A university research group measures the shape of small objects and how they reflect light. It builds the equipment for its own experiments, two machines a year. Placing cameras and lamps by hand takes days for each object.

It needs a four-axis spherical gantry: a turntable for the object, a first head that moves both round the object and over it, and a second head that moves over it. The first head must light and photograph the object along the same line. The second only photographs. Scans run unattended for up to 12 hours in a dark room and hold still for each exposure, so stray reflections matter.

Already on hand:
- two cameras, 74 mm across and 162 mm long with plug, each with a 144 mm lens, 1.3 kg for each camera with its lens, 1/4-20 thread
- a 150 W lamp box, 194 x 202 x 116 mm, 3.5 kg, 230 V, with a 1.6 m light guide on 15 mm spigots
- a control cabinet that supplies 48 V and 24 V

| Need | Target |
|---|---|
| Object | 250 mm across, 10 kg; measured point 0 to 60 mm above the turntable |
| Further optics | 3 kg on each head |
| Turntable | endless, 30 deg/s |
| First head | 300 deg round, 130 deg each side of overhead, 15 deg/s |
| Second head | 110 deg each side of overhead, 15 deg/s |
| Light path, object to lens | at least 700 mm |
| Axes meet | within 0.5 mm |
| Return to a pose | within 0.1 deg |
| Second head sinks under the added 3 kg | at most 2 mm |
| Ceiling | 2.9 m |
| Floor, with all sweeps | 2.8 x 2.8 m |
| Mass without cabinet | at most 280 kg |
| Stop or power loss | no head falls; a trapped person can be freed by hand; ISO 13850 |

# The design

## What the angles ask of the drives

The turntable (A1) and the swing round it (A2) have vertical axes, so gravity puts no torque on them. The two tilts, A3 for the first head and A4 for the second, carry their arms level in the worst pose.

- A4: 3 kg at 1.025 m gives 30 N m. The arm with its camera, estimated at 12 kg centred 0.46 m out, gives 54 N m. Together that is 84 N m.
- A3: 3 kg at 0.55 m gives 16 N m, and the arm about as much again: 32 N m.

The welded parts round A4 must carry its drive's peak of 330 N m. That bends the lower tube at 330 N m / 4,150 mm3 = 80 MPa, of 235 at yield; the welds are still to be worked out.

## Two heads that cannot meet

| Choice | Alternative | Why it loses |
|---|---|---|
| Object stays level | Tilt the object | Loose objects slide |
| Second head on one post | Arch with two feet | A second post and bearing must be lined up with the first and get in the way of loading; one arm sags only about 1.2 mm |
| First camera folded by a mirror | Camera aimed straight in | 700 + 144 + 162 = 1006 mm radius pushes the outer arm's sweep to about 2.8 m, the whole room |
| Tube frame | Granite slab, 1.5 x 1.5 x 0.15 m | About 900 kg |

All four axes pass through one point, 1315 mm above the floor, so each part keeps its distance from that point whatever the pose. Everything on the swinging carrier that reaches out beyond its table stays within about 791 mm of it; the far corner of the lamp's shelf decides that. Nothing on the outer arm comes nearer than about 807 mm. The arms therefore need no collision software, but the gap is only 16 mm, and further optics must keep to their own head's side of it.

The inner path runs 501 mm from object to mirror and 287 mm on to the lens: 788 mm. The outer lens is 881 mm away.

## Two vertical axes in one drum

The 50 mm turntable spindle runs up through the 56 mm bore of the swing hub. A size 32 hollow strain wave unit has a 36 mm bore, too small for that. Both axes use a worm and a 180-tooth wheel of module 1 instead, stacked in a 294 mm drum with the motors lying level. A 0.9 N m servo gives 0.9 x 180 x 0.42 = 68 N m, against 20 rated for A1 and 65 for A2. A2's 3 N m in hand rests on an assumed efficiency, so its true load has to be worked out. The lead angle is asin(1/20) = 2.9 deg, so the worm holds a pose without current or brake.

A crossed roller bearing, 115 x 240 x 28 mm, carries the swing. Its static rating of 135 kN is far above the load: the carrier's overhang puts 2 x 154 N m / 0.178 m = 1.7 kN on it, and the whole machine weighs 2.3 kN. The spindle has ball bearings 456 mm apart. Above them a rod slides 70 mm in its sleeve, and at full lift the platter's face lies in the centre.

## Tilts that pass overhead without a knock

An arm's weight changes sides as it passes upright. The worms' backlash, 0.1 mm at 90 mm radius or 0.064 deg, would let the outer lens drop 1 mm there. The tilts therefore use strain wave units, 160 to 1, with frameless motors.

| | A3 | A4 |
|---|---|---|
| Needed, level | 32 N m | 84 N m |
| Motor through reducer, less 0.67 N m seal drag | (1.4 - 0.67) x 160 x 0.9 = 105 N m | 249 N m |
| Reducer rating | 137 N m | 137 N m |
| Brake, 1 N m x 160 | 160 N m | 160 N m |

At 15 deg/s these motors turn at 400 rpm. Counterweights would add mass and sweep, and the drives don't need them. One gear case serves both axes. A wider cam on the outer flange shortens that arm's travel.

## The long arm's sag

The outer arm is 42 x 4 mm steel tube with a 32 deg knee, then a truss out to the camera. Under the extra 3 kg the upper tube's bending lowers the head by 26.5 N m x 376 mm x 900 mm / (210 GPa x 87,100 mm4) = 0.49 mm. The lower tube adds about 0.5 mm in bending and twist, and the rest of the arm brings it to about 1.2 mm. The truss's outer section is aluminium, because mass there costs most torque. It is bolted and dowelled to the steel root.

## Light along the camera's line

The light guide enters a block in front of the inner lens. A condenser sends the light on to a 1 mm plate splitter at 45 deg. Beyond the condenser no glass stands square to the lamp's beam, as a cube's faces would, so none reflects it into the lens. The half that passes straight through leaves by an open port. Most of the structure is black; the outer arm is dark grey.

## Frame and true seats

Three levelling feet cannot rock. The line through the two rear feet passes only 95 mm behind the swing axis, so the carrier's outer 35 kg, centred 0.45 m out, can overhang it with 35 x 9.81 x 0.355 = 122 N m. The post and A4's drive, about 24 kg, alone hold 24 x 9.81 x 1.03 = 242 N m against that. Two braces meet the 100 mm post at 775 mm and cut its free length from 1028 to 435 mm. The level outer arm then turns the post's top by 84 N m x 435 mm / (210 GPa x 2.36e6 mm4), about 0.004 deg over that length.

Welding distorts more than 0.5 mm. Drum pads, drive stands and table therefore have 2 mm to be machined off after welding. The post's stand is bored in the same set-up that faces the pads.

## Pieces for two machines a year

No tooling pays at this volume. Shapes come from saw, laser, bending, lathe and mill.

| Family | Material | Process and what it asks |
|---|---|---|
| Frame, carrier, arm tubes, truss root | mild steel S235 | sawn tube and laser-cut plate, welded; mitres, compound at the braces' upper ends; vents in closed tubes |
| Truss tip, head plate | aluminium 6061-T6 | laser-cut, TIG welded |
| Base and top plates | mild steel S235 | turned |
| Spindle, its hub, swing hub, output flanges | steel C45 | turned; fits cut in one chucking where they must agree |
| Drum rings, gear cases, motor housings | aluminium 6061-T6 | turned |
| Worm and splitter blocks | aluminium 6061-T6 | milled |
| Worms | alloy steel 42CrMo4 | turned, induction hardened, journals ground |
| Rotor shafts | stainless steel 303 | turned; non-magnetic round the encoder magnet |
| Connector hood | aluminium 5052-H32 | laser-cut, folded |

Motors, reducers, worm wheels, bearings, brakes, switches and energy chain are bought.

## Cables across the swing

The turntable carries no cables. Five cables cross A2: drive, switches, camera, lamp supply and earth. Slip rings would put motor current beside camera data, and the travel is limited anyway. A 37-link energy chain lies on its side round the drum and winds on the table's skirt.

## Assembly and service

The frame is welded, machined and painted. The drum is stacked on its pads and closed with eight tie bolts. The carrier goes over the spindle, then chain, pedestal, tilt drives, arms and optics follow. Each worm screws out through a port in its ring. Changing a wheel means opening the drum.

## Check against the brief

| Target | Verdict |
|---|---|
| Object | met: 305 mm platter, 0 to 70 mm; with 10 kg on it the spindle's lower bearing carries about 27 kg, of 850 static |
| 3 kg on each head | met on torque: 84 of 137 N m at A4, 32 of 105 at A3; the reducer's bearing under A4's 70 N m of overhang is to be tested |
| Speeds | met: the servos turn at 450 and 900 of 2,000 rpm (190 W / 0.9 N m); the tilts' 400 rpm takes about 42 rad/s x 2.4 N m / 7 A = 14 of 48 V |
| Travel | met: A1 has no stop or cable; the others' stops allow 340, 150 each way and 130 each way, for 300, 130 and 110; the light guide's free arc is to be tested at both ends of A3 |
| Light path | met: 788 and 881 mm, for 700 |
| Axes within 0.5 mm | to be tested |
| Return within 0.1 deg | to be tested; each pose is approached from one side |
| Sag of 2 mm | to be tested; 1.2 mm without the reducer's wind-up |
| Ceiling | met: about 2.56 of 2.9 m, arm upright |
| Floor | met: about 2.5 x 2.1 m, of 2.8 x 2.8 |
| Stray reflections | open: lamp box and cameras are pale and half the light leaves by the port; black covers and a light trap must be added |
| Still, 12 h scans | not shown: motor heat, settling and the lamp fan's shake are to be tested |
| Mass | 235 kg estimated; to be weighed |
| Stop and release | missed: freeing someone from A3 or A4 by hand is not safe yet; brakes hold 160 N m; a 6 mm key in the worm winds A1 and A2 by 2 deg a turn; ISO 13850 is missed too, as the stop station lies on the floor under the carrier's sweep: it must go outside, 0.6 to 1.7 m up; circuit to be tested |

Weak spots I accept, except the way to free someone from a tilt, which must change before release:
- The worms' backlash has no take-up.
- After a stop, a button opens a tilt brake and the reducer's drag, estimated at 107 N m, holds the arm. Against the loaded outer arm's 84 N m that is a thin margin, still to be tested. The button also needs 24 V after a power loss, so each machine's kit includes a battery module that buffers the cabinet's supply. Lifting the loaded outer arm by hand then takes (107 + 84) / 0.88 = 217 N. Before release the button must give way to a hand key that turns each tilt motor's shaft through a gear in the housing's side, as encoder and arm block the shaft's ends. The model has neither key nor gear: the gear's size, its bearing and the room for it in A3's short housing have to be worked out. Against the closed brake the shaft needs about 1 + 0.67 + 84 / (160 x 0.9) = 2.25 N m.
- The outer head moves at 0.31 m/s, too fast for set-up beside it, and in the dark nobody would see it coming. A switch on the room's door therefore stops all four axes. With the door open they move only while an enabling switch is held, and the controller limits them to 5 deg/s, which is 0.10 m/s at the outer head. Once it is shut, nothing moves until someone who has seen the room empty presses a button outside. Both switches and the button belong to each machine's kit and are fitted and wired when it is installed; the model doesn't have them yet.
- The frame is one weldment, 1.92 x 1.23 x 1.36 m, and is likely to need a double door; the group has still to be asked what its doors measure.

design.py (build123d, millimetres) builds the pieces and their assembly, and ends with product, the parts list, where each made piece names the folder of its shop programs. Its other words: bodies: what moves as one, the first standing still; joins: how the copies of a body hold; joints: a tree, each at 0 in the pose drawn; couples: gears, screws, belts and cables; cables: drawn only; order: each copy with the way it comes from, and how far; show: about six seconds of the product at work; beside: lies by the product; in_place: wound, tied or threaded where it sits; carries: the load of its use; yearly: how many are made in a year; spec: the ratings, loads, sizes and flows of such a product; drives: what moves each axis; tools: tool points with their payload; unit: two parts of one bought reducer or screw. Part 1 of 6:

FILE: design.py
"""Four-axis spherical gantry for measuring shape and reflectance.

A1 turns the platter and A2 swings the carrier, both by worms in the drum. A3 on the carrier tilts
the inner arm and A4 on the post the outer arm, both by strain wave drives. All four axes meet in one point.
"""

from math import acos, asin, atan, cos, degrees, hypot, pi, radians, sin, sqrt, tan
from typing import NamedTuple

from build123d import *


# ---------------------------------------------------------------- axes and pose
CENTRE_Z = 1315
PLATTER_POSE, SWING_POSE, OUTER_POSE = 14, 235, 12
SWING_MIDDLE, SWING_REACH, INNER_REACH, OUTER_REACH = 180, 170, 150, 130  # degrees each way

# ---------------------------------------------------------------- standard parts
PITCH = {3: 0.5, 4: 0.7, 5: 0.8, 6: 1, 8: 1.25, 10: 1.5, 12: 1.75, 16: 2}
CLEAR = {3: 3.4, 4: 4.5, 5: 5.5, 6: 6.6, 8: 9, 10: 11, 16: 17}
CAP_HEAD = {3: (5.5, 2.5), 4: (7, 3), 5: (8.5, 4), 6: (10, 5), 8: (13, 6), 10: (16, 8)}  # ISO 4762: head, key
SUNK_HEAD = 2.24  # ISO 10642: head over thread
BUTTON_HEAD = {3: 5.7, 4: 7.6, 5: 9.5, 8: 14}  # ISO 7380
NUT = {6: (10, 5.2), 8: (13, 6.8), 16: (24, 14.8)}  # ISO 4032: flats, height
B6001, B6006, B6008 = (12, 28, 8), (30, 55, 13), (40, 68, 15)  # ball bearings: bore, outside, width
BALL_ROW = 2.5  # of a 7001, which has the sizes of a 6001
LEAD_IN = 0.5
CENTRE_HOLE = 2.4  # depth of a 60 degree centre
SLIP, MILLED_SLIP = 0.04, 0.12  # play of a spigot, off the shaft: in a turned or bored seat, and in a milled one
PRESS, PIN_PLAY = 0.03, 0.02  # a dowel pin is this much larger than the hole that grips it, and smaller than the one that it locates
DOWEL = (6, 16)
JOURNAL = B6001[0] + 0.01  # k6
WASHER, LOCK_WASHER, SHIM = (8.4, 16, 1.6), (6.4, 11, 0.7), (20, 28, 0.5)  # bore, outside, thickness: ISO 7089, DIN 6798, DIN 988
TERMINAL, TERMINAL_SLEEVE = (6.4, 12, 0.8), (4.9, 11, 21.5)  # ring terminal M6; its sleeve: diameter, from, to
CLIP_WALL, CLIP_W, CLIP_SCREW, CLIP_TAB = 2.3, 12, 17, 1.6  # rubber-lined P-clips
BUNDLE_D, CAMERA_D, HYBRID_D, CORD_D, TRUNK_D, LEAD_D = 15, 6, 8, 6, 4, 3  # cables: a bundle in a clip, a camera's, a motor's, a cord, three switches', one switch's

# ---------------------------------------------------------------- frame
BEAM_Z, BEAM_H = 62, 120
DECK_Z = BEAM_Z + BEAM_H
MAIN_BOX, CROSS_BOX, BRACE_BOX, POST_BOX = (100, BEAM_H, 4), (80, BEAM_H, 3), (60, BEAM_H, 3), (100, 100, 4)  # wide, high, wall
CROSS_X, CROSS_L = -95, 1920
POST_X, POST_TOP, POST_CAP_T = 938, 1210, 10
POST_HALF = POST_BOX[0] / 2
MAIN_X0, MAIN_X1 = CROSS_X + CROSS_BOX[0] / 2, POST_X + POST_HALF
DIAGONAL_ANGLE, BRACE_SLOPE, BRACE_X, BRACE_Z = 39, 31.5, 935, 775  # a brace's middle meets the post at x, z
FEET = [(POST_X + 10, 0), (CROSS_X, -900), (CROSS_X, 900)]
FOOT_PLATE, FOOT_PAD, FOOT_M, FOOT_H = (64, 15), (72, 20), 16, 100
DRUM_BOLTS = [(100, 26), (100, -26), (CROSS_X, 48), (CROSS_X, -48)]
DRUM_PINS = [(122, 0), (CROSS_X, 0)]
FACING = 2  # a seat on a weldment is faced this deep after welding
# The drum stands on two pads, clear of the tubes and of all beads. They are faced and reamed in the set-up that bores the post's stand
SEAT_PAD_T, SEAT_PADS = 8, [((80, 136), (-36, 36)), ((CROSS_X - 20, CROSS_X + 20), (-70, 70))]  # x and y: on the main beam, and on the cross beam
DRUM_Z = DECK_Z + SEAT_PAD_T - FACING
BOLT_SLEEVE, SLEEVE_PROUD = (16, 3), 3  # it butts under a pad and is welded below, so that a bolt cannot crush the beam
VENT_D = 4  # lets the air out of a closed tube while it is welded
TRAY_R, TRAY_ARC, TRAY_H, TRAY_T, TRAY_LIP = 256, (-8, 80), 173, 3, 8
TRACK_Z, TRACK_T, TRACK_R, TRACK_END = 336, 4, 177, 160  # the chain's track passes over the upper motor and narrows behind the drum
CHAIN_GUIDE_R, CHAIN_GUIDE_LAND = 178, 5  # from there on a low guide keeps the chain on its ledge while it is pushed
CHAIN_GUIDE_LAP = 8  # degrees: the guide runs on over the track's wide part and stiffens its neck, short of the chain's bend
TRACK_LEG_W, TRACK_LEG_R, TRACK_LEG_ANGLE = 30, 190, 125  # behind the drum a leg on the cross beam carries the track's overhang
GUN_HOLE, KEY_HOLE = 30, 8  # for a grease gun and for a hexagon key
HOOD_SIZE, HOOD_DEPTH, HOOD_LIP, HOOD_T, HOOD_X, HOOD_Y = (200, 126), 98, 40, 2, 50, -152
HOOD_SCREWS = [(-22, -68), (100, -68), (-22, -104), (75, -104)]
# Every cable leaves the hood between two grooved bars. They meet face to face, and then squeeze each sheath by a tenth
GRIP_BAR, GRIP_Y, GRIP_Z, GRIP_SQUEEZE = (HOOD_SIZE[0] - 2 * HOOD_T, 20, 10), -86, 70, 0.1
GRIP_CAP_L = GRIP_BAR[0] - 2  # the cap goes in freely between the hood's side walls
GRIP_SCREWS, GRIP_END_SCREW = [(x, 0) for x in (-59, 0, 59)], 4  # the end screws lie this far over the bar's middle
GRIP_WAYS = {"A2 motor": (-80, HYBRID_D), "A3 drive": (-69, HYBRID_D), "A4 drive": (-48, HYBRID_D), "A1 motor": (-37, HYBRID_D),  # along the bar, and diameter
    **{f"A2 switch {k + 1}": (5 * k - 27, LEAD_D) for k in range(3)}, "A1 switch": (-10, TRUNK_D), "earth": (9, LEAD_D), "A4 switches": (20, CORD_D),
    "A3 switches": (30, TRUNK_D), "outer camera": (69, CAMERA_D), "inner camera": (79, CAMERA_D)}
DSUB_SPOTS = [(x, y) for y in (-26, 14) for x in (-26, 24, 74)]  # on the hood's face; y runs down
# D-sub of shell size A to IEC 60807-3, mounted from the rear: panel and jack post hold the flanges 6.5 apart, where the pair is fully mated.
DSUB_CUT, DSUB_SLOT, DSUB_SCREWS, DSUB_SLANT, JACK_POST = (28.8, 11.4, 2), 3.2, 33.3, 10, (5, 4.5)  # cut-out: wide, high, corners; a post's flats and height
DSUB_NOSE, DSUB_NOSE_L, DSUB_SHELL_L, DSUB_EAR = (25.4, 7.9, 2.5), 6, 5.9, 7
POWER_SPOTS, POWER_M = [(-74, -20), (-74, 22)], 20
BRACKET, BRACKET_Z, BRACKET_PITCH = (40, 3, 96), 1184, 34  # leg, wall, length
PLUG_M = (12, 16, 20)  # panel threads for switches, camera and drive: no plug fits another's socket
PANEL_NUT, PANEL_NUT_T = {12: 15, 16: 19, 20: 24}, 4  # across the flats
GUARD_T = 8
GUARD = [(945, 1338), (1038, 1330, 75), (1029, 1040, 16), (996, 1040, 16), (992, 1252, 40), (945, 1262)]  # x, z, radius
GUARD_SCREWS, GUARD_BUTTON = (1275, 1322), (1005, 1056)
MAIN_CLIPS_AT, BEAM_EARTH = [(204, 115), (291, 100)], (186, 108)  # x and z on the main beam
CROSS_CLIPS_AT = [(276, 110), (-135, 130)]  # y and z behind the cross beam, for the A2 motor's cable and its switches' leads
DIAGONAL_CLIP_AT, POST_CLIP_AT = (31, 362), (956, 242)  # over the front diagonal's middle and along it; x and z on the post
DRUM_EARTH = (47, -104)  # x and y inside the hood

# ---------------------------------------------------------------- drum
DRUM_R, DRUM_WALL, RING_H, SPIGOT_H, RIM_T = 147, 12, 60, 2, 8
DRUM_IN = DRUM_R - DRUM_WALL
TIE_R, TIES = DRUM_R - DRUM_WALL / 2, 8
RING_Z = [DRUM_Z + RIM_T, DRUM_Z + 2 * RIM_T + RING_H]
STAGE_TURN = [0, 135]  # the upper motor lies behind the drum
RING_PORT_D, RING_CABLE_D, NIPPLE_D = 50, 10, 8
TOP_Z, TOP_T, TOP_SEAT, TOP_BORE = RING_Z[1] + RING_H, 15, 6, 188
DRUM_CLIP_R, DRUM_CLIP_ANGLES = 124, (180, 270)  # under the top plate; the switches' leads slide in them, clear of the wheel
# worm stages
MODULE, WHEEL_TEETH, WORM_D, PRESSURE, BACKLASH = 1, 180, 20, 20, 0.05
LEAD_ANGLE = degrees(asin(MODULE / WORM_D))
WORM_LEAD = pi * MODULE / cos(radians(LEAD_ANGLE))
WHEEL_R = WHEEL_TEETH * WORM_LEAD / (2 * pi)
WORM_Y = WHEEL_R + WORM_D / 2
WORM_FACE, WORM_NECK, WORM_SHOULDER, WORM_END, WORM_FLAT = 30, 16, 48, 84, (4.5, 66)
WORM_SOCKET, WORM_SOCKET_PILOT, WORM_SOCKET_MOUTH = (6, 8), (6.1, 11), 8  # flats and depth: a hexagon key in the free end winds the axis by hand
WORM_ROOT_GAP = WORM_LEAD / 2 + BACKLASH - 2.5 * MODULE * tan(radians(PRESSURE))
WHEEL_T, WHEEL_BORE, WHEEL_BOLT_R, WHEEL_FLAG_R, WHEEL_OUTSIDE = 14, 80, 50, 72, WHEEL_R + 2 * MODULE
BLOCK_HALF, BLOCK_SIDE, BLOCK_FOOT, BLOCK_TOP, BLOCK_WINDOW = 60, 19, (38, 7), 20, (46, 6, 12)  # window: half its width, its floor, its corners
BLOCK_AXIS = RING_H / 2 - SPIGOT_H
BLOCK_SCREWS, BLOCK_PINS = [(x, 30) for x in (-48, 0, 48)], [(x, 30) for x in (-32, 32)]  # the pins set the centre distance
PORT_R, PORT_BOLT_R, PORT_SPIGOT, PORT_BORE, PORT_GRIP = 24, 18.5, 4, 24, 37
CAP_L, ADAPTER_L, BELL = 50, 117, (40, 25)
WORM_PLUG, WORM_PLUG_HEAD = (10, 20), (36, 8)  # a knurled screw, DIN 653, shuts the key's way through the cap
SERVO_FLANGE, SERVO_PILOT, SERVO_PCD, SERVO_SHAFT = (60, 8), (50, 3), 70, (10, 25)  # 60 mm servo flange
SERVO_BODY, SERVO_TAIL, SERVO_NECK, SERVO_SEAMS = (62, 142), (56, 21), (17, 45), (56, 86, 130)
COUPLING_D, COUPLING_Z, COUPLING_SCREWS = 20, (64, 172), (75, 163)
# spindle and slewing bearing
BOSS_R, BOSS_TOP, RETAINER_T, RETAINER_BOLT_R = 40, 20, 3, 34
HUB_R, HUB_NECK, HUB_FLANGE, HUB_SPIGOT = 57.5, 40, 12, 12
WHEEL_Z = [z + (RING_H - WHEEL_T) / 2 for z in RING_Z]
HUB_Z, HUB_TOP = DRUM_Z + BOSS_TOP, WHEEL_Z[0] + WHEEL_T + HUB_FLANGE
SPINDLE_Z, SPINDLE_D, STUB_D, STUB_TOP = HUB_Z - B6006[2] + 0.5, 50, 38, 703
KEY, KEY_DEPTH, KEY_Z = (8, 7, 25), 4, HUB_Z + 19  # DIN 6885
END_WASHER = (37, 6)  # its screw is set with thread locker
SLEW, SLEW_BOLT_R, SLEW_SINK, SLEW_TRACK, SLEW_CLOCK = (115, 240, 28), (69.5, 108.5), 8.6, (89, 11.2), 15  # track: radius, roller
SLEW_Z = TOP_Z + TOP_SEAT
SWING_FLANGE, SWING_BORE, SWING_PILOT = (78, 4), 56, (82, 5)
FLAG_R, FLAG_ANGLE, SWITCH_L, SWITCH_GAP, LOCK_NUT, SWING_PIN = 130, 315, 30, 1, (13, 4), (10, 35)
SWING_FLAG_M, SWING_LIMIT = 8, 3.5  # a limit switch lies this far past the range: it trips 0.5 deg outside it, and stays on up to the stop

# ---------------------------------------------------------------- energy chain of A2, on its side round the drum
LINK, LINK_ROOM, LINK_PITCH, LINK_BAR, LINK_SKIN = (22, 36), (18, 25), 30, 14, 1.5  # outside and inside: high, wide
WOUND_R, CHAIN_START, CHAIN_LINKS = 163, -3, (14, 19)  # links along the tray's wall and round the skirt; four more make the bend between them
END_SCREWS, END_SCREW_IN = (3, 13), 4  # along an end link, and inward of its middle
SKIRT_T, LEDGE_R = 2, WOUND_R + LINK[0] / 2  # the ledge lies flush with the track, and carries the links over their whole width

# ---------------------------------------------------------------- carrier: u runs out along A3
TABLE_D, TABLE_T = 298, 12
TABLE_SEAT = SLEW_Z + SLEW[2] + SWING_FLANGE[1]
TABLE_Z = TABLE_SEAT - FACING
TABLE_EARTH = (95, 30)  # radius and angle
HATCH_D, HATCH_ANGLE = 20, 90  # takes a socket for a switch's nut; the old lead draws the new one in
COLUMN_Z, COLUMN_TOP, COLUMN_D, COLUMN_BORE = TABLE_Z + TABLE_T, 665, 110, 82
COLUMN_FLAT, COLUMN_SEAT, COLUMN_SEAT_H, COLUMN_BOLT_R = (45, 467, 604), 84, 18, 48.5
COLUMN_CAP, GUSSET, GUSSETS = (114, 13), (55, 92, 8), 6
CARRIER_BOX, CARRIER_LEAN, CARRIER_TOP = (60, 60, 4), 32, (430, 1145)
BEAM_CLIPS_AT = [(3, 370), (3, 446)]  # across the sloping beam's side, and along it
KNEE_BOX, KNEE_TOP = (60, 80, 4), 1216
STAY_T, STAY_W, STAY_KNEE, STAY_FOOT = 10, 14, (290, 1186), 640
SHELF_Z, SHELF_T, SHELF_U, SHELF_V, SHELF_ARM_T = 1074, 5, (513, 736), (-96, 172), 8
SHELF_SCREWS = [(u, v) for u in (560, 680) for v in (-45, 45)]
LAMP_U, LAMP_V, LAMP_SIZE, LAMP_FOOT, LAMP_BEVEL = 623, 10, (194, 202, 116), 8, 13
LAMP_FEET = [(u, v) for u in (-75, 75) for v in (-80, 80)]
LAMP_NOSE, LAMP_KNOB, LAMP_SWITCH, LAMP_CAP, LAMP_INLET = (-53, 48), (49, 69), (54, 23), (26, 55), (60, 34)
LAMP_SEAM, LAMP_COVER_SCREW = (76, 1, 0.6), (90, 87)  # the cover's seam: where, wide, deep
GUIDE_D, FERRULE = 18, (15, 30, 38)  # light guide end: spigot, its length, the collar's length
FERRULE_SPIGOT_D, FERRULE_D = FERRULE[0] - 0.05, GUIDE_D + 5
ELBOW_LEGS, ELBOW_ANGLE, ELBOW_R = (6, 20), 45, 20  # the angled end on the splitter turns the guide toward the arm's back, clear of the carrier

# ---------------------------------------------------------------- pedestal
SLEEVE_D, SLEEVE_STEP, SLEEVE_TOP, SLEEVE_BANDS = 58, 705, 830, (718, 797)
ROD_SCREWS, ROD_ANGLES = (729, 808), (-90, -45)
STUB_SCREWS, FLAT_DEPTH, LIFT = (684, 696), 1, 70  # fully lifted, the platter's face lies in the centre
ROD_D, ROD_FLANGE, ROD_TOP, ROD_PILOT = 46, (70, 12), 983, (12, 4)
FORK, FORK_SLOT, FORK_FLOOR, FORK_SCREW_Y, PIVOT_Z = (48, 44, 86), 20, 20, 12, 1031
KNOB, LEVER, LEVER_HUB, LOCK_R = (30, 18), (78, 47, 30), (22, 8, 31), 27  # lever: length, height, stud; hub: diameter, from, to
# The lever clamps one cheek with 3.5 kN, which holds 28 N m; 10 kg tipped to the end of the slot asks 17.
TIP_ANGLE, SLOT_W, PIVOT_D, STUD_END = 30, 8.4, 10, 12
LEVEL_Y, SHOULDER = -12, (6, 20, 5, 9.5)  # a fitted screw sets the platter level and comes out to tip it; ISO 7379: shoulder, length, thread, length
STEM_D, STEM_Z, STEM_SHOULDER, STEM_FLANGE, STEM_PILOT, STEM_BOLT_R = 40, 1018, 1076, (78, 16), (20, 4), 30
PLATTER_Z, PLATTER_D, PLATTER_T, PLATTER_GRID, PLATTER_RINGS = 1237, 305, 8, 25, (126, 141)
TARGET, TILE, TILE_R, TILE_MIDDLE = (222, 24), (36, 3), 88, 124

# ---------------------------------------------------------------- tilt drives: z points to the centre, 0 is the reducer's seat
OUTER_SEAT, INNER_SEAT = 931, 476
# hollow strain wave unit, size 32
UNIT_FLANGE, UNIT_BOLT_R, UNIT_BODY, UNIT_RATIO = (147, 11), 66, (115, 32.5), 160
UNIT_OUT, UNIT_OUT_BOLT_R, UNIT_SHAFT, UNIT_IN, UNIT_IN_BOLT_R, UNIT_CLOCK = (97, 25), 36, (44, 36), (54, 39.5), 22.5, 15
UNIT_RECESS = (49, 1)  # in the output's face; it centres the flange
CASE_R, CASE_FRONT, CASE_IN, CASE_STEP, CASE_BACK, CASE_BODY_R = 92, 36, 75, 16, 37, 69
STAND_T, STAND_BOLT_R, HOUSING_BOLT_R, SWITCH_Z = 15, 82, 63.2, 28
STAND_BACK = CASE_STEP - FACING + STAND_T
HUB_CLIP_AT, HOUSING_CLIP_AT = (100, 24), (5, -71)  # angle and z on the gear case, and on the outer motor's housing
STOP, STOP_DOG = (10, 25), (7, 5)  # a hardened set screw, ISO 4028, whose dog meets the end of the flange's cam
FLANGE_R, FLANGE_T, FLANGE_RIM = 64, 12, (CASE_IN - 0.5, 2)  # the rim shuts cam, switches and stops in
CAM_R, CAM_HALF, CAM_FILLET = 72, 6, 3.5  # the inner arm's cam spans this many degrees each way
LIMIT_PAST, STOP_PAST = 1, 12  # from the cam's edge at the end of the range to a switch and to a stop
ROOT_Z, ROOT_SIZE, ROOT_T, ROOT_BOLTS = UNIT_OUT[1] + FLANGE_T, 116, 12, (44, 36)
ROOT_DISC_D = 140  # the inner arm's root is round and 25 clear of the carrier's knee, so that nothing shears there
HOUSING_FLANGE, HOUSING_SPIGOT, HOUSING_BOSS, REAR_WALL = 8, 3, 8, 14
STATOR, STATOR_RIM, WINDING, WINDING_ROOM, ROTOR, OVERHANG = (85, 63), 2.2, 5.5, 12, (61.8, 51), 2
HALL_BOARD = (76, 1.2)
ROTOR_HUB, ROTOR_HUB_COLLAR = (35, 22), (55, 2)  # bore and length; it goes on after the shaft's screws
SHAFT_FLANGE, SHAFT_COLLAR, SHAFT_END = (60, 8), 37.5, 8
BRAKE, BRAKE_BOLT_R, BRAKE_KEY, BRAKE_KEY_Z = (56, 29), 24, (2, 2, 8), 8
BRAKE_PLATE_T, BRAKE_BORE = 3, 15  # the linings rub on this plate, not on the aluminium housing
LEAD_HOLE, MAGNET = (7, 32), (6, 2.5)  # the magnet has its poles across, in a shaft that is not magnetic
BOARD_D, BOARD_T, STANDOFF_R, STANDOFF_L, STANDOFF_FLATS = 76, 1.6, 34, 40, 5.5
BOARD_WINDOW, BOARD_PLUG_H = 8, 9
BOARD_PLUGS = {"phases": (-14, 2), "motor": (-14, 19), "brake": (14, 24), "hall": (20, 9), "release": (19, -8), "signals": (0, -23)}
# Header MSTBVA 2,5/3-G-5,08 and plug MSTB 2,5/3-ST-5,08: long, across the row of pins from and to, high over the board. The rows lie 17 apart for plugs of 15
PHASE_PITCH, PHASE_HEADER, PHASE_PLUG = 5.08, (17.2, (-3.8, 4.8), 12), (15.2, (-3.8, 11.2), 22)
RELEASE_SPOT, RELEASE_M, RELEASE_HEAD, RELEASE_L = (18, -19), 16, (18, 2), 18  # a button in the tail's end opens the brake for as long as it is held
COVER_D, COVER_BORE, COVER_L, COVER_END, GLAND_M, COVER_SEAM = 86, 80, 90, 6, 16, (46, 1.5, 0.5)  # seam: where, wide, deep


class Drive(NamedTuple):
    """What differs between the two tilt drives."""

    radius: float  # of the motor housing
    room: float  # radius of the hollow in front of the stator
    rear: float  # from the seat to the housing's rear face
    stack: float  # length of the motor's iron


INNER_DRIVE, OUTER_DRIVE = Drive(74, 53, 107, 13), Drive(52.5, 44, 202, 23)

# ---------------------------------------------------------------- outer arm: x along A4, r away from it
TUBE_D, OUTER_WALL, INNER_WALL = 42, 4, 2.5  # 3 kg more on the level outer arm lowers its head by 1.2
ARM_X, KNEE_R, KNEE_ANGLE, APEX_R, RIB_T, RIB_W = 830, 259, 32, 850, 8, 58
RIB_CLIP_AT, TUBE_TIE_AT = (17, -25), (140, 285)  # under the bottom rib; along the lower tube
TRUSS_T, CHORD_ANGLE, TAIL_R, JOINT_AT, JOINT_DEPTH, JOINT_T = 3, 15, 578, 147, 114, (6, 8)
JOINT_SCREWS, JOINT_PINS = [(g, y) for g in (26, 84) for y in (-10, 10)], [(12, 0), (98, 0)]
JOINT_KEY_D = 6  # a hexagon key reaches each of them through the tube
CHORD_TIES, CHORD_DEPTH = (215, 330), 26
ROOT_WINDOWS = [[(338, 858), (423, 833), (324, 800)], [(337, 780), (438, 813), (434, 724)], [(460, 808), (501, 747), (454, 730)], [(457, 711), (512, 730), (554, 654)]]
TIP_WINDOWS = [[(100, 919), (194, 899), (225, 845)], [(226, 887), (291, 874), (277, 812)]]
HEAD_T, HEAD_W, HEAD_R, HEAD_GUSSET, HEAD_SCREW = 8, 64, (809, 1066), (122, 815, 6), (844, 20)  # screw: r, and each way across
CAMERA, CAMERA_FLAT, CAMERA_R, CAMERA_SCREW_Z = (74, 112), 36, 1025, -30
TRIPOD, TRIPOD_HEAD, TRIPOD_SOCKET = (6.35, 1.27, 19.05), (11.1, 4), 6.5  # 1/4-20 UNC x 3/4, ISO 1222; a spanner reaches its head beside the tube
LENS_MOUNT = (42, 1, 6)  # M42 x 1
PAD, PAD_SCREWS = (40, (-55, 46), 6), [(38, y) for y in (-10, 10)]
HEAD_X = CAMERA_FLAT + PAD[2]

# ---------------------------------------------------------------- inner arm: s along its tube, n toward the centre
INNER_U, INNER_LEAN, INNER_L, OPTIC_N, CAMERA_S = 420, 32.5, 650, 85, 217
FIN, FIN_EYES = [(21, 115), (75, 127, 6), (113, 191, 6), (72, 220, 6), (21, 220)], [(80, 165), (88, 189)]
RAIL_S, RAIL_W, CLAMP_S, CLAMP_T, CLAMP_R, CLAMP_EAR, CLAMP_SLIT, CLAMP_SCREW_Y = (100, 495), 46, (236, 479), 20, 27, (48, 13), 2, 13
CLAMP_FLAT = OPTIC_N - HEAD_X - HEAD_T
SPLITTER_S, SPLITTER_HALF, SPLITTER_SOCKET, SPLITTER_BORE, WELL_TOP, BEAM_D = 393, 25, 63, 38, 15, 24
# The splitter is a thin plate: no glass stands square to the lamp's beam, so none sends it back into the lens
SPLITTER_GLASS, SPLITTER_TILT, HOLDER_BORE, HOLDER_FLAT = (25, 36, 1), 45, 26, (18, -22, -14)
CONDENSER, CONDENSER_Z = (12, 1.5, 4.3), 20.5  # diameter, rim, middle; the light guide ends in its focus
TIP_T, TIP_SOCKET, TIP_HALF, TIP_Z, TIP_U = 52, 28, 27, (1868, 1903), 4
MIRROR_POST, MIRROR_PLATE, MIRROR, MIRROR_SHIFT = (16, 22, 1975), (130, 90, 4), (120, 80, 4), -12  # post: diameter, u, top
POST_COLLAR, COLLAR_SCREW, COLLAR_SLIT = (34, 13), (12.5, 5), 1.6  # keeps the mirror from falling while it is aimed
STOP_BOX, STOP_BOX_AT, STOP_BOX_TURN, RESET_BUTTON = (180, 82, 56), (-390, 288), -36, (22, 6)


# ================================================================ ways of drawing
UP, DOWN = (0, 0, 1), (0, 0, -1)
BASE = (Align.CENTER, Align.CENTER, Align.MIN)
HANG = (Align.CENTER, Align.CENTER, Align.MAX)


def polar(r, angle):
    return r * cos(radians(angle)), r * sin(radians(angle))


def circle_of(r, count, start=0):
    return [polar(r, start + 360 * k / count) for k in range(count)]


def turned_by(point, angle):
    return tuple(Vector(*point).rotate(Axis.Z, angle))[:2]


def facing(at, z_dir, x_dir=None):
    return Plane(at, x_dir=x_dir, z_dir=z_dir).location


def polygon(corners):
    """A sketch through corners; a third number rounds that corner."""
    with BuildSketch() as sketch:
        Polygon(*[c[:2] for c in corners], align=None)
        for x, y, radius in (c for c in corners if len(c) == 3):
            fillet(sketch.vertices().sort_by_distance((x, y, 0))[0], radius)
    return sketch.sketch


def chamfered(profile):
    """The corners (r, z) of a turned profile; a third number breaks that corner."""
    corners = []
    for before, here, after in zip(profile[-1:] + profile, profile, profile[1:] + profile[:1]):
        point = Vector(here[:2])
        ways = [(Vector(other[:2]) - point).normalized() * here[2] for other in (before, after)] if len(here) == 3 else [Vector()]
        corners += [tuple(point + way)[:2] for way in ways]
    return corners


def half_section(profile):
    return Plane.XZ * polygon(chamfered(profile))


class Drilling(NamedTuple):
    """One hole: its mouth, its way in, and what is done to it."""

    at: tuple
    along: tuple
    d: float
    depth: float
    kind: str = "plain"  # plain, tap or ream
    blind: bool = False
    counterbore: tuple = None
    countersink: float = 0
    pitch: float = 0

    @property
    def drill(self):
        return round({"plain": self.d, "tap": self.d - self.pitch, "ream": self.d - 0.2}[self.kind] * 20) / 20

    @property
    def drilled(self):
        """Depth of the drill's full diameter."""
        return self.depth + self.blind * {"plain": 0, "tap": 3 * self.pitch, "ream": 0.6}[self.kind]


def holes(spots, z, d, depth, along=DOWN, **more):
    return [Drilling((x, y, z), along, d, depth, **more) for x, y in spots]


def tapped(spots, z, m, depth, along=DOWN, **more):
    return holes(spots, z, m, depth, along, kind="tap", **{"pitch": PITCH[m], **more})


def cross(at, along, d, depth, tap=False, **more):
    return [Drilling(at, along, d, depth, **({"kind": "tap", "pitch": PITCH[d]} if tap else {}) | more)]


def radial(r, angles, z, d, depth, **more):
    return [hole for a in angles for hole in cross((*polar(r, a), z), (*polar(-1, a), 0), d, depth, **more)]


def pin_holes(spots, z, depth, along=DOWN, grip=False, **more):
    return holes(spots, z, DOWEL[0] + (-PRESS if grip else PIN_PLAY), depth, along, kind="ream", **more)


def drill(drillings):
    """Takes the holes out of the part that is being built."""
    tools = []
    for hole in drillings:
        r, tip = hole.d / 2, hole.drill / 2
        mouth = [(r, 0)]
        if hole.counterbore:
            mouth = [(hole.counterbore[0] / 2, 0), (hole.counterbore[0] / 2, hole.counterbore[1]), (r, hole.counterbore[1])]
        if hole.countersink:
            mouth = [(hole.countersink / 2, 0), (r, hole.countersink / 2 - r)]
        floor = [(0, hole.depth)]
        if hole.blind:
            floor = [(tip, hole.depth), (tip, hole.drilled)] * (hole.kind != "plain") + [(0, hole.drilled + tip / tan(radians(59)))]
        section = Face(Wire.make_polygon([(x, 0, z) for x, z in [(0, 0), *mouth, (r, hole.depth), *floor]]))
        tools.append(Solid.revolve(section, 360, Axis.Z).moved(facing(hole.at, hole.along)))
    if tools:
        add(tools, mode=Mode.SUBTRACT)


def turned(profile, drillings=()):
    """A piece that is turned, then drilled."""
    with BuildPart() as part:
        revolve(half_section(profile), Axis.Z)
        drill(drillings)
    return part.part


def plate(outline, thickness, drillings=(), windows=()):
    """A piece that is cut from plate, then drilled."""
    with BuildPart() as part:
        extrude(outline, thickness, dir=UP)
        for window in windows:
            extrude(window, thickness, dir=UP, mode=Mode.SUBTRACT)
        drill(drillings)
    return part.part


def oblong(x, y, radius=0):
    """A rectangle between two x and two y."""
    return polygon([(a, b, radius)[: 3 if radius else 2] for a, b in ((x[0], y[0]), (x[1], y[0]), (x[1], y[1]), (x[0], y[1]))])


def centred(w, h, radius=0):
    return oblong((-w / 2, w / 2), (-h / 2, h / 2), radius)


def disc(d, at=(0, 0)):
    with BuildSketch() as sketch:
        with Locations(at):
            Circle(d / 2)
    return sketch.sketch


def sector(r, start, end):
    """A fan about the origin that takes in all up to the radius r."""
    return polygon([(0, 0)] + [polar(2 * r, start + (end - start) * k / 2) for k in range(3)])


class Member(NamedTuple):
    """A length of tube along z: its section, its place, and the mitre and bevel at each end."""

    section: tuple  # (wide, high, wall) or (diameter, wall)
    length: float
    place: Location
    start: tuple
    end: tuple


def member(section, a, b, across, start=None, end=None):
    """A tube from a to b whose ends lie on faces with these normals."""
    plane = Plane(a, x_dir=across, z_dir=Vector(b) - Vector(a))

    def cut(normal):
        normal = Vector(normal) if normal else plane.z_dir
        return tuple(degrees(atan(-normal.dot(way) / normal.dot(plane.z_dir))) for way in (plane.x_dir, plane.y_dir))

    return Member(section, (Vector(b) - Vector(a)).length, plane.location, cut(start), cut(end))


def sawn(tube, drillings=()):
    spare = 2 * max(tube.section)
    with BuildPart() as part:
        with BuildSketch(Plane.XY.offset(-spare)):
            if len(tube.section) == 3:
                w, h, wall = tube.section
                RectangleRounded(w, h, 2 * wall)
                RectangleRounded(w - 2 * wall, h - 2 * wall, wall, mode=Mode.SUBTRACT)
            else:
                d, wall = tube.section
                Circle(d / 2)
                if wall:
                    Circle(d / 2 - wall, mode=Mode.SUBTRACT)
        extrude(amount=tube.length + 2 * spare)
        for z, (mitre, bevel), keep in ((0, tube.start, Keep.TOP), (tube.length, tube.end, Keep.BOTTOM)):
            split(bisect_by=Plane((0, 0, z), z_dir=(-tan(radians(mitre)), -tan(radians(bevel)), 1)), keep=keep)
        drill(drillings)
    return part.part


def seen_from(place, drillings):
    """Holes that are given in the frame round a piece, in the piece's own coordinates."""
    plane = Plane(place)
    local = lambda point: Vector(plane.to_local_coords(Vector(point)))
    return [h._replace(at=tuple(local(h.at)), along=tuple(local(Vector(h.at) + Vector(h.along)) - local(h.at))) for h in drillings]


def vent(tube, z):
    return cross((0, -tube.section[1 if len(tube.section) == 3 else 0] / 2, z), (0, 1, 0), VENT_D, tube.section[-1] + 1)


def clip_threads(clips, wall):
    """The tapped hole under the tab of each P-clip."""
    return [h for clip in clips for h in cross(tuple((clip * Pos(CLIP_SCREW, 0)).position), tuple(-Plane(clip).z_dir), 4, wall, tap=True)]


def dee(size, grow=0):
    """The outline of a D-sub shell, with its wide side toward -y."""
    w, h, radius = size
    narrow = w / 2 - h * tan(radians(DSUB_SLANT))
    with BuildSketch() as outline:
        add(polygon([(-w / 2, -h / 2, radius), (w / 2, -h / 2, radius), (narrow, h / 2, radius), (-narrow, h / 2, radius)]))
        if grow:
            offset(amount=grow)
    return outline.sketch


# ================================================================ frames of reference
PLATTER = Rot(0, 0, PLATTER_POSE)
CARRIER = Rot(0, 0, SWING_POSE)
SIDE = CARRIER * Plane.XZ.location  # u, height, -v
INNER = SIDE * Pos(INNER_U, CENTRE_Z) * Rot(0, 0, INNER_LEAN)  # -n, s, -v
OUTER = Pos(0, 0, CENTRE_Z) * Rot(-OUTER_POSE, 0, 0) * Plane.XZ.location  # x, r, toward the viewer
STAGES = [Rot(0, 0, turn) * Pos(0, -WORM_Y, z + RING_H / 2) for turn, z in zip(STAGE_TURN, RING_Z)]
WORMS = [stage * facing((0, 0, 0), (1, 0, 0), (0, 1, 0)) for stage in STAGES]  # x toward the wheel, y up
SEATS = [CARRIER * facing((INNER_SEAT, 0, CENTRE_Z), (-1, 0, 0), (0, -1, 0)), facing((OUTER_SEAT, 0, CENTRE_Z), (-1, 0, 0), (0, -1, 0))]
OUTPUTS = [SEATS[0], SEATS[1] * Rot(0, 0, OUTER_POSE)]
REARS = [seat * Pos(0, 0, -drive.rear) * Rot(0, 180, 0) for seat, drive in zip(SEATS, (INNER_DRIVE, OUTER_DRIVE))]  # z runs outward
CAMERAS = [INNER * facing((-OPTIC_N, CAMERA_S, 0), (0, 1, 0), (1, 0, 0)), OUTER * facing((0, CAMERA_R, 0), (0, -1, 0), (1, 0, 0))]
HOOD = facing((HOOD_X, HOOD_Y, DRUM_Z - HOOD_SIZE[1] / 2), (0, 1, 0), (1, 0, 0))
GRIPS = [facing((HOOD_X, GRIP_Y - side * GRIP_BAR[2], GRIP_Z), (0, side, 0), (1, 0, 0)) for side in (1, -1)]  # the fixed bar, then its cap
GRIP_ENDS = [facing((HOOD_X + side * HOOD_SIZE[0] / 2, GRIP_Y - GRIP_BAR[2] / 2, GRIP_Z + GRIP_END_SCREW), (side, 0, 0)) for side in (-1, 1)]
LAMP = CARRIER * Pos(LAMP_U, LAMP_V, SHELF_Z + SHELF_T + LAMP_FOOT)
SPLITTER = INNER * Pos(-OPTIC_N, SPLITTER_S)


# ================================================================ frame
BEAM_MIDDLE = BEAM_Z + BEAM_H / 2
DIAGONAL_RUN = (BRACE_X - MAIN_X0) / cos(radians(DIAGONAL_ANGLE))
BRACE_RUN = (BRACE_Z - DECK_Z) / tan(radians(BRACE_SLOPE))


def splayed(side, run, z):
    """A point over the middle of a floor diagonal; side is -1 in front."""
    dx, dy = polar(run, DIAGONAL_ANGLE)
    return BRACE_X - dx, side * (POST_HALF + dy), z


def splay_across(side):
    return sin(radians(DIAGONAL_ANGLE)), side * cos(radians(DIAGONAL_ANGLE)), 0


MAIN_BEAM = member(MAIN_BOX, (MAIN_X0, 0, BEAM_MIDDLE), (MAIN_X1, 0, BEAM_MIDDLE), (0, 1, 0))
CROSS_BEAM = member(CROSS_BOX, (CROSS_X, -CROSS_L / 2, BEAM_MIDDLE), (CROSS_X, CROSS_L / 2, BEAM_MIDDLE), (-1, 0, 0))
POST = member(POST_BOX, (POST_X, 0, DECK_Z), (POST_X, 0, POST_TOP), (1, 0, 0))
DIAGONALS = [member(BRACE_BOX, splayed(s, 0, BEAM_MIDDLE), splayed(s, DIAGONAL_RUN, BEAM_MIDDLE), splay_across(s), (0, 1, 0), (1, 0, 0)) for s in (-1, 1)]
BRACES = [member(BRACE_BOX, splayed(s, 0, BRACE_Z), splayed(s, BRACE_RUN, DECK_Z), tuple(Vector(splay_across(s)) * -s), (0, 1, 0), UP) for s in (-1, 1)]
SLEEVE_TUBE, SLEEVE_Z = member(BOLT_SLEEVE, (0, 0, 0), (0, 0, BEAM_H + SLEEVE_PROUD), (1, 0, 0)), BEAM_Z - SLEEVE_PROUD
BRACKET_SCREWS = [(POST_X + x, -POST_HALF, BRACKET_Z + 14) for x in (-BRACKET_PITCH / 2, BRACKET_PITCH / 2)]
MAIN_CLIPS = [facing((x, -MAIN_BOX[0] / 2, z), (0, -1, 0), (1, 0, 0)) for x, z in MAIN_CLIPS_AT]
CROSS_CLIPS = [facing((CROSS_X - CROSS_BOX[0] / 2, y, z), (-1, 0, 0), (0, -1, 0)) for y, z in CROSS_CLIPS_AT]
DIAGONAL_CLIP = DIAGONALS[0].place * facing((BRACE_BOX[0] / 2, *DIAGONAL_CLIP_AT), (1, 0, 0), (0, 1, 0))
POST_CLIP = facing((POST_CLIP_AT[0], -POST_HALF, POST_CLIP_AT[1]), (0, -1, 0), (-1, 0, 0))


def deck_holes(tube, bolts, feet):
    wall = tube.section[2]
    return seen_from(tube.place, holes(bolts, DECK_Z, BOLT_SLEEVE[0] + 0.3, wall) + holes(bolts, BEAM_Z, BOLT_SLEEVE[0] + 0.3, wall, UP)
        + holes(feet, BEAM_Z, CLEAR[FOOT_M], wall, UP))


BEAM_SIDE_HOLES = clip_threads(MAIN_CLIPS, MAIN_BOX[2]) + cross((BEAM_EARTH[0], -MAIN_BOX[0] / 2, BEAM_EARTH[1]), (0, 1, 0), 6, MAIN_BOX[2], tap=True)
MAIN_BEAM_HOLES = deck_holes(MAIN_BEAM, DRUM_BOLTS[:2], FEET[:1]) + seen_from(MAIN_BEAM.place, BEAM_SIDE_HOLES)
CROSS_BEAM_HOLES = deck_holes(CROSS_BEAM, DRUM_BOLTS[2:], FEET[1:]) + seen_from(CROSS_BEAM.place, clip_threads(CROSS_CLIPS, CROSS_BOX[2]))
MAIN_BEAM_PIN, CROSS_BEAM_PIN = [seen_from(tube.place, pin_holes([spot], DECK_Z, tube.section[2])) for tube, spot in zip((MAIN_BEAM, CROSS_BEAM), DRUM_PINS)]
SEAT_PAD_H = DRUM_Z - DECK_Z
SEAT_PAD_HOLES = [holes(bolts, SEAT_PAD_H, CLEAR[8], SEAT_PAD_H) for bolts in (DRUM_BOLTS[:2], DRUM_BOLTS[2:])]
SEAT_PAD_PINS = [pin_holes([spot], SEAT_PAD_H, SEAT_PAD_H) for spot in DRUM_PINS]
POST_HOLES = seen_from(POST.place, [h for at in BRACKET_SCREWS for h in cross(at, (0, 1, 0), 4, POST_BOX[2], tap=True)] + clip_threads([POST_CLIP], POST_BOX[2]))
DIAGONAL_HOLES = cross((-BRACE_BOX[0] / 2, 0, 200), (1, 0, 0), VENT_D, BRACE_BOX[2]) + seen_from(DIAGONALS[0].place, clip_threads([DIAGONAL_CLIP], BRACE_BOX[2]))
BRACE_HOLES = vent(BRACES[0], 300)
FOOT_PLATE_HOLES = tapped([(0, 0)], FOOT_PLATE[1], FOOT_M, FOOT_PLATE[1])
STAND_BOLTS, STAND_PIN, STAND_SEAT, STAND_SEAT_D = circle_of(STAND_BOLT_R, 6, 30), [(-STAND_BOLT_R, 0)], STAND_T - FACING, 2 * CASE_R + 2
STAND_PIN_HOLE = pin_holes(STAND_PIN, STAND_SEAT, STAND_SEAT)
STAND_HOLES = holes(STAND_BOLTS, STAND_SEAT, CLEAR[8], STAND_SEAT) + STAND_PIN_HOLE
GUARD_THREADS = [h for z in GUARD_SCREWS for h in cross((CASE_R, z - CENTRE_Z, STAND_T / 2), (-1, 0, 0), 5, 8, tap=True, blind=True)]
POST_STAND_FOOT, CARRIER_STAND_FOOT = (POST_BOX[1] - 14, CENTRE_Z - POST_TOP - POST_CAP_T), (KNEE_BOX[1], CENTRE_Z - SHELF_Z)  # wide, and down from the axis
GUARD_X = OUTER_SEAT + STAND_BACK - STAND_T / 2
GUARD_HOLES = holes([(GUARD_X, z) for z in GUARD_SCREWS], GUARD_T, CLEAR[5], GUARD_T) + tapped([GUARD_BUTTON], GUARD_T, 8, GUARD_T)
BRACKET_HOLES = [h for k, m in enumerate(PLUG_M) for h in cross((BRACKET[0] / 2 + 3, 0, (1 - k) * BRACKET_PITCH), (0, 1, 0), m + 0.2, BRACKET[1])]
BRACKET_HOLES += [h for x, _, z in BRACKET_SCREWS for h in cross((0, z - BRACKET_Z, x - POST_X), (1, 0, 0), CLEAR[4], BRACKET[1])]


def make_main_beam():
    return sawn(MAIN_BEAM, MAIN_BEAM_HOLES + MAIN_BEAM_PIN)


def make_cross_beam():
    return sawn(CROSS_BEAM, CROSS_BEAM_HOLES + CROSS_BEAM_PIN)


def seat_pad(k):
    return plate(oblong(*SEAT_PADS[k], 6), SEAT_PAD_H, SEAT_PAD_HOLES[k] + SEAT_PAD_PINS[k])


def make_main_pad():
    return seat_pad(0)


def make_cross_pad():
    return seat_pad(1)


def make_bolt_sleeve():
    return sawn(SLEEVE_TUBE)


def make_post():
    return sawn(POST, POST_HOLES)


def make_floor_diagonal():
    return sawn(DIAGONALS[0], DIAGONAL_HOLES)


def make_front_brace():
    return sawn(BRACES[0], BRACE_HOLES)


def make_rear_brace():
    return sawn(BRACES[1], BRACE_HOLES)


def make_foot_plate():
    return plate(centred(FOOT_PLATE[0], FOOT_PLATE[0], 6), FOOT_PLATE[1], FOOT_PLATE_HOLES)


def make_post_cap():
    return plate(centred(POST_BOX[0] - 4, POST_BOX[1] - 4, 6), POST_CAP_T)


def stand_outline(foot_w, drop):
    waist, hip = 55, 92
    with BuildSketch() as outline:
        Circle(CASE_R)
        right = [(CASE_R, 12), (CASE_R, -waist, 20), (foot_w / 2, -hip), (foot_w / 2, -drop)]
        add(polygon(right + [(-x, *rest) for x, *rest in reversed(right)]))
    return outline.sketch


def stand(foot, drillings):
    """The upright ring that a tilt drive is bolted to. Its seat and bore are cut in the weldment, in line with the centre."""
    seat = [(0, 0), (CASE_BODY_R, 0), (CASE_BODY_R, STAND_SEAT, LEAD_IN), (STAND_SEAT_D / 2, STAND_SEAT), (STAND_SEAT_D / 2, STAND_T), (0, STAND_T)]
    with BuildPart() as part:
        extrude(stand_outline(*foot), STAND_T, dir=UP)
        revolve(half_section(seat), Axis.Z, mode=Mode.SUBTRACT)
        drill(drillings)
    return part.part


def make_post_stand():
    return stand(POST_STAND_FOOT, STAND_HOLES + GUARD_THREADS)


# The chain's bend travels 0.4 deg for each degree of swing: from the fixed end link to 145 deg, with 338 deg wound on the skirt at most.
BEND_R = LINK_PITCH / 2 / sin(pi / 8)
RUN_R, RUN_Z = (WOUND_R + 2 * BEND_R, WOUND_R), TRACK_Z + TRACK_T  # the radii of the fixed run and the moving one, and the floor of both
LINK_TURN = [2 * degrees(asin(LINK_PITCH / 2 / r)) for r in RUN_R]
BEND_ANGLE = CHAIN_START + CHAIN_LINKS[0] * LINK_TURN[0]
END_ANGLES = [BEND_ANGLE - count * turn for count, turn in zip(CHAIN_LINKS, LINK_TURN)]
END_SPOTS = [[polar(r - END_SCREW_IN, degrees(s / r)) for s in END_SCREWS] for r in RUN_R]
LINK_CHEEK = (LINK[1] - LINK_ROOM[1]) / 2
TRAY_Z = DECK_Z + TRAY_T
TRAY_BAND = TRAY_Z + TRAY_H - TRACK_Z
# The guide starts at the end of the tray's wall and runs in on a tangent, so that a chain that has bowed out meets no edge.
FUNNEL_END, FUNNEL_L = TRACK_END + degrees(acos(CHAIN_GUIDE_R / (TRAY_R - TRAY_T))), sqrt((TRAY_R - TRAY_T) ** 2 - CHAIN_GUIDE_R**2)
CHAIN_GUIDE_ARC, CHAIN_GUIDE_H = 360 + TRAY_ARC[0] + CHAIN_GUIDE_LAP - FUNNEL_END, TRAY_BAND - TRACK_T
GUN_ANGLE, GUN_Z = STAGE_TURN[1] - 90 - TRAY_ARC[0], RING_Z[1] + RING_H / 2 - TRAY_Z
TRACK_HOLES = (tapped([turned_by(spot, CHAIN_START) for spot in END_SPOTS[0]], TRACK_T, 4, TRACK_T)
    + holes([turned_by((COUPLING_SCREWS[1], -WORM_Y), STAGE_TURN[1])], TRACK_T, KEY_HOLE, TRACK_T))


def tray_plate(inside, outside, end):
    with BuildSketch() as outline:
        Circle(outside)
        Circle(inside, mode=Mode.SUBTRACT)
        add(sector(outside, TRAY_ARC[0], end), mode=Mode.INTERSECT)
    return outline.sketch


def make_tray_floor():
    return plate(tray_plate(DRUM_R + 8, TRAY_R + TRAY_LIP, TRAY_ARC[1]), TRAY_T)


def make_chain_track():
    """A closed ring round the ledge: wide where the chain's bend travels, narrow under the guide."""
    narrow = CHAIN_GUIDE_R + TRAY_T + CHAIN_GUIDE_LAND
    with BuildSketch() as outline:
        add(tray_plate(TRACK_R, TRAY_R - TRAY_T, FUNNEL_END))
        add(Rot(0, 0, FUNNEL_END) * oblong((narrow, TRAY_R), (-TRAY_R, TRAY_R)), mode=Mode.SUBTRACT)
        Circle(narrow)
        Circle(TRACK_R, mode=Mode.SUBTRACT)
    return plate(outline.sketch, TRACK_T, TRACK_HOLES)


def make_track_leg():
    return plate(oblong((-TRACK_LEG_W / 2, TRACK_LEG_W / 2), (0, TRACK_Z - DECK_Z)), TRACK_T)

def make_chain_guide():
    section = Plane.XZ * oblong((CHAIN_GUIDE_R, CHAIN_GUIDE_R + TRAY_T), (0, CHAIN_GUIDE_H))
    with BuildPart() as part:
        revolve(section, Axis.Z, CHAIN_GUIDE_ARC)
        extrude(section, FUNNEL_L, dir=(0, -1, 0))
    return part.part


def make_tray_wall():
    with BuildPart() as part:
        for foot, end in ((0, TRAY_ARC[1]), (TRAY_H - TRAY_BAND, TRACK_END)):
            revolve(Plane.XZ * oblong((TRAY_R - TRAY_T, TRAY_R), (foot, TRAY_H)), Axis.Z, end - TRAY_ARC[0])
        drill(radial(TRAY_R, [GUN_ANGLE], GUN_Z, GUN_HOLE, 2 * TRAY_T))
    return part.part


HOOD_FACE = [size - 4 * HOOD_T for size in HOOD_SIZE]  # the flat between the bends
HOOD_FLANGES = [(0, HOOD_DEPTH), (90, HOOD_LIP), (180, HOOD_DEPTH), (270, HOOD_DEPTH)]  # way and depth: right, bottom, left, top
HOOD_RELIEF = HOOD_T
HOOD_CUTS = [Pos(spot) * (dee(DSUB_CUT) + SlotCenterToCenter(DSUB_SCREWS, DSUB_SLOT)) for spot in DSUB_SPOTS] + [disc(POWER_M + 0.4, spot) for spot in POWER_SPOTS]
HOOD_HOLES = seen_from(HOOD, holes(HOOD_SCREWS, DRUM_Z, CLEAR[5], HOOD_T) + holes([DRUM_EARTH], DRUM_Z, CLEAR[6], HOOD_T))
HOOD_SIDE_HOLES = seen_from(HOOD, [h for end in GRIP_ENDS for h in cross(tuple(end.position), tuple(-Plane(end).z_dir), CLEAR[5], HOOD_T)])
GRIP_BAR_HOLES = tapped(GRIP_SCREWS, GRIP_BAR[2], 4, GRIP_BAR[2]) + [h for side in (-1, 1)
    for h in cross((side * GRIP_BAR[0] / 2, -GRIP_END_SCREW, GRIP_BAR[2] / 2), (-side, 0, 0), 5, 9.5, tap=True, blind=True)]
GRIP_CAP_HOLES = holes(GRIP_SCREWS, GRIP_BAR[2], CLEAR[4], GRIP_BAR[2])


def make_connector_hood():
    with BuildPart() as part:
        extrude(centred(*HOOD_FACE), HOOD_T, dir=UP)
        for way, depth in HOOD_FLANGES:
            out, along = HOOD_FACE[:: -1 if way % 180 else 1]
            x, t = out / 2, HOOD_T
            with BuildSketch(Plane.XZ.rotated((0, 0, way))):
                with BuildLine():
                    RadiusArc((x, 0), (x + 2 * t, 2 * t), -2 * t)
                    Polyline((x + 2 * t, 2 * t), (x + 2 * t, depth), (x + t, depth), (x + t, 2 * t))
                    RadiusArc((x + t, 2 * t), (x, t), t)
                    Line((x, t), (x, 0))
                make_face()
            extrude(amount=along / 2 - HOOD_RELIEF, both=True)
        for window in HOOD_CUTS:
            extrude(window, HOOD_T, dir=UP, mode=Mode.SUBTRACT)
        drill(HOOD_HOLES + HOOD_SIDE_HOLES)
    return part.part


def grip_half(length, drillings):
    _, height, thickness = GRIP_BAR
    with BuildPart() as part:
        extrude(centred(length, height), thickness, dir=UP)
        with BuildSketch(Plane.XZ):
            for x, d in GRIP_WAYS.values():
                add(disc(d, (x, thickness + GRIP_SQUEEZE * d / 2)))
        extrude(amount=height, both=True, mode=Mode.SUBTRACT)
        drill(drillings)
    return part.part


def make_grip_bar():
    return grip_half(GRIP_BAR[0], GRIP_BAR_HOLES)


def make_grip_cap():
    return grip_half(GRIP_CAP_L, GRIP_CAP_HOLES)


def make_plug_bracket():
    leg, wall, length = BRACKET
    with BuildPart() as part:
        extrude(polygon([(0, 0), (leg, 0), (leg, wall), (wall, wall), (wall, leg), (0, leg)]), length / 2, both=True)
        drill(BRACKET_HOLES)
    return part.part


def make_cable_guard():
    return plate(polygon(GUARD), GUARD_T, GUARD_HOLES)


# ================================================================ drum, inside
C = LEAD_IN
CENTRE_R = CENTRE_HOLE * tan(radians(30))
FLOOR_T = RIM_T + SPIGOT_H
SPIGOT_R = DRUM_IN - SLIP / 2
TIE_SPOTS = circle_of(TIE_R, TIES, 180 / TIES)
WHEEL_BOLTS = circle_of(WHEEL_BOLT_R, 6)
RETAINER_BOLTS = circle_of(RETAINER_BOLT_R, 4, 45)
PORT_BOLTS = circle_of(PORT_BOLT_R, 4, 45)
SERVO_BOLTS = circle_of(SERVO_PCD / 2, 4, 45)
SLEW_INNER_BOLTS, SLEW_OUTER_BOLTS = circle_of(SLEW_BOLT_R[0], 12, SLEW_CLOCK), circle_of(SLEW_BOLT_R[1], 12, SLEW_CLOCK)
BLOCK_SPOTS, BLOCK_PIN_SPOTS = [[[turned_by((x, y - WORM_Y), turn) for x, y in spots] for turn in STAGE_TURN] for spots in (BLOCK_SCREWS, BLOCK_PINS)]
PLATTER_SWITCH = (0, WHEEL_FLAG_R)
SWING_SWITCHES = [polar(FLAG_R, FLAG_ANGLE + SWING_MIDDLE + a) for a in (-SWING_REACH - SWING_LIMIT, 0, SWING_REACH + SWING_LIMIT)]
SWING_STOP = polar(FLAG_R, FLAG_ANGLE)

SEAT_Z = BOSS_TOP - B6006[2]
BASE_PLATE = [(24, 0, C), (DRUM_R, 0, 1), (DRUM_R, RIM_T, C), (SPIGOT_R, RIM_T), (SPIGOT_R, FLOOR_T, C), (BOSS_R, FLOOR_T), (BOSS_R, BOSS_TOP, C),
    (B6006[1] / 2, BOSS_TOP, C), (B6006[1] / 2, SEAT_Z), (24, SEAT_Z)]
BASE_PLATE_HOLES = (tapped(TIE_SPOTS, RIM_T, 6, RIM_T) + tapped(BLOCK_SPOTS[0], FLOOR_T, 6, FLOOR_T) + tapped(HOOD_SCREWS, FLOOR_T, 5, FLOOR_T)
    + holes(DRUM_BOLTS, FLOOR_T, CLEAR[8], FLOOR_T)
    + tapped(RETAINER_BOLTS, BOSS_TOP, 4, 9, blind=True) + tapped([PLATTER_SWITCH], FLOOR_T, 8, FLOOR_T, pitch=1) + tapped([DRUM_EARTH], FLOOR_T, 6, FLOOR_T))
BASE_PLATE_PINS = pin_holes(BLOCK_PIN_SPOTS[0] + DRUM_PINS, FLOOR_T, FLOOR_T, grip=True)
DRUM_RING = [(DRUM_IN, 0, C), (DRUM_R, 0, 1), (DRUM_R, RING_H, 1), (DRUM_IN, RING_H, C)]
DRUM_RING_HOLES = holes(TIE_SPOTS, RING_H, CLEAR[6], RING_H)
DRUM_RING_RADIAL = radial(DRUM_R, [90], RING_H / 2, RING_CABLE_D, DRUM_WALL + 1) + radial(DRUM_R, [270], RING_H / 2, NIPPLE_D + 1, DRUM_WALL + 1)
MIDDLE_PLATE = [(SPINDLE_D / 2 + 2, -SPIGOT_H, C), (SPIGOT_R, -SPIGOT_H, C), (SPIGOT_R, 0), (DRUM_R, 0, C), (DRUM_R, RIM_T, C), (SPIGOT_R, RIM_T), (SPIGOT_R, FLOOR_T, C),
    (SPINDLE_D / 2 + 2, FLOOR_T, C)]
MIDDLE_PLATE_HOLES = holes(TIE_SPOTS, RIM_T, CLEAR[6], RIM_T) + tapped(BLOCK_SPOTS[1], FLOOR_T, 6, FLOOR_T + SPIGOT_H)
MIDDLE_PLATE_PINS = pin_holes(BLOCK_PIN_SPOTS[1], FLOOR_T, FLOOR_T + SPIGOT_H, grip=True)
TOP_PLATE = [(TOP_BORE / 2, -SPIGOT_H, C), (SPIGOT_R, -SPIGOT_H, C), (SPIGOT_R, 0), (DRUM_R, 0, C), (DRUM_R, TOP_T, 1), (SLEW[1] / 2, TOP_T, C), (SLEW[1] / 2, TOP_SEAT),
    (TOP_BORE / 2, TOP_SEAT, C)]
DRUM_CLIPS = [facing((*polar(DRUM_CLIP_R, a), -SPIGOT_H), DOWN, (*polar(-1, a), 0)) for a in DRUM_CLIP_ANGLES]
TOP_PLATE_HOLES = (holes(TIE_SPOTS, TOP_T, CLEAR[6], TOP_T) + tapped(SLEW_OUTER_BOLTS, TOP_SEAT, 8, TOP_SEAT + SPIGOT_H) + clip_threads(DRUM_CLIPS, TOP_SEAT + SPIGOT_H)
    + tapped(SWING_SWITCHES, TOP_T, 8, TOP_T + SPIGOT_H, pitch=1) + holes([SWING_STOP], TOP_T, SWING_PIN[0] - PRESS, TOP_T + SPIGOT_H, kind="ream"))
RETAINER_HOLES = holes(RETAINER_BOLTS, RETAINER_T, CLEAR[4], RETAINER_T)

WORM_TIP, JOURNAL_END = WORM_D / 2 + MODULE, WORM_SHOULDER + B6001[2] + 1
MOUTH_DEPTH = WORM_SOCKET_MOUTH / 2 / tan(radians(30))  # the socket's mouth is the centre that the journals are ground on
WORM_SOCKET_HOLE = holes([(0, 0)], -JOURNAL_END, *WORM_SOCKET_PILOT, UP, blind=True)
WORM = [(0, MOUTH_DEPTH - JOURNAL_END), (WORM_SOCKET_MOUTH / 2, -JOURNAL_END), (JOURNAL / 2, -JOURNAL_END, C), (JOURNAL / 2, -WORM_SHOULDER), (WORM_NECK / 2, -WORM_SHOULDER, C),
    (WORM_NECK / 2, -WORM_FACE / 2), (WORM_TIP, -WORM_FACE / 2, 2), (WORM_TIP, WORM_FACE / 2, 2),
    (WORM_NECK / 2, WORM_FACE / 2), (WORM_NECK / 2, WORM_SHOULDER, C), (JOURNAL / 2, WORM_SHOULDER), (JOURNAL / 2, JOURNAL_END, C), (SERVO_SHAFT[0] / 2, JOURNAL_END),
    (SERVO_SHAFT[0] / 2, WORM_END, C), (CENTRE_R, WORM_END), (0, WORM_END - CENTRE_HOLE)]
WHEEL_THREAD = tapped([(WHEEL_FLAG_R, 0)], WHEEL_T, 6, WHEEL_T)
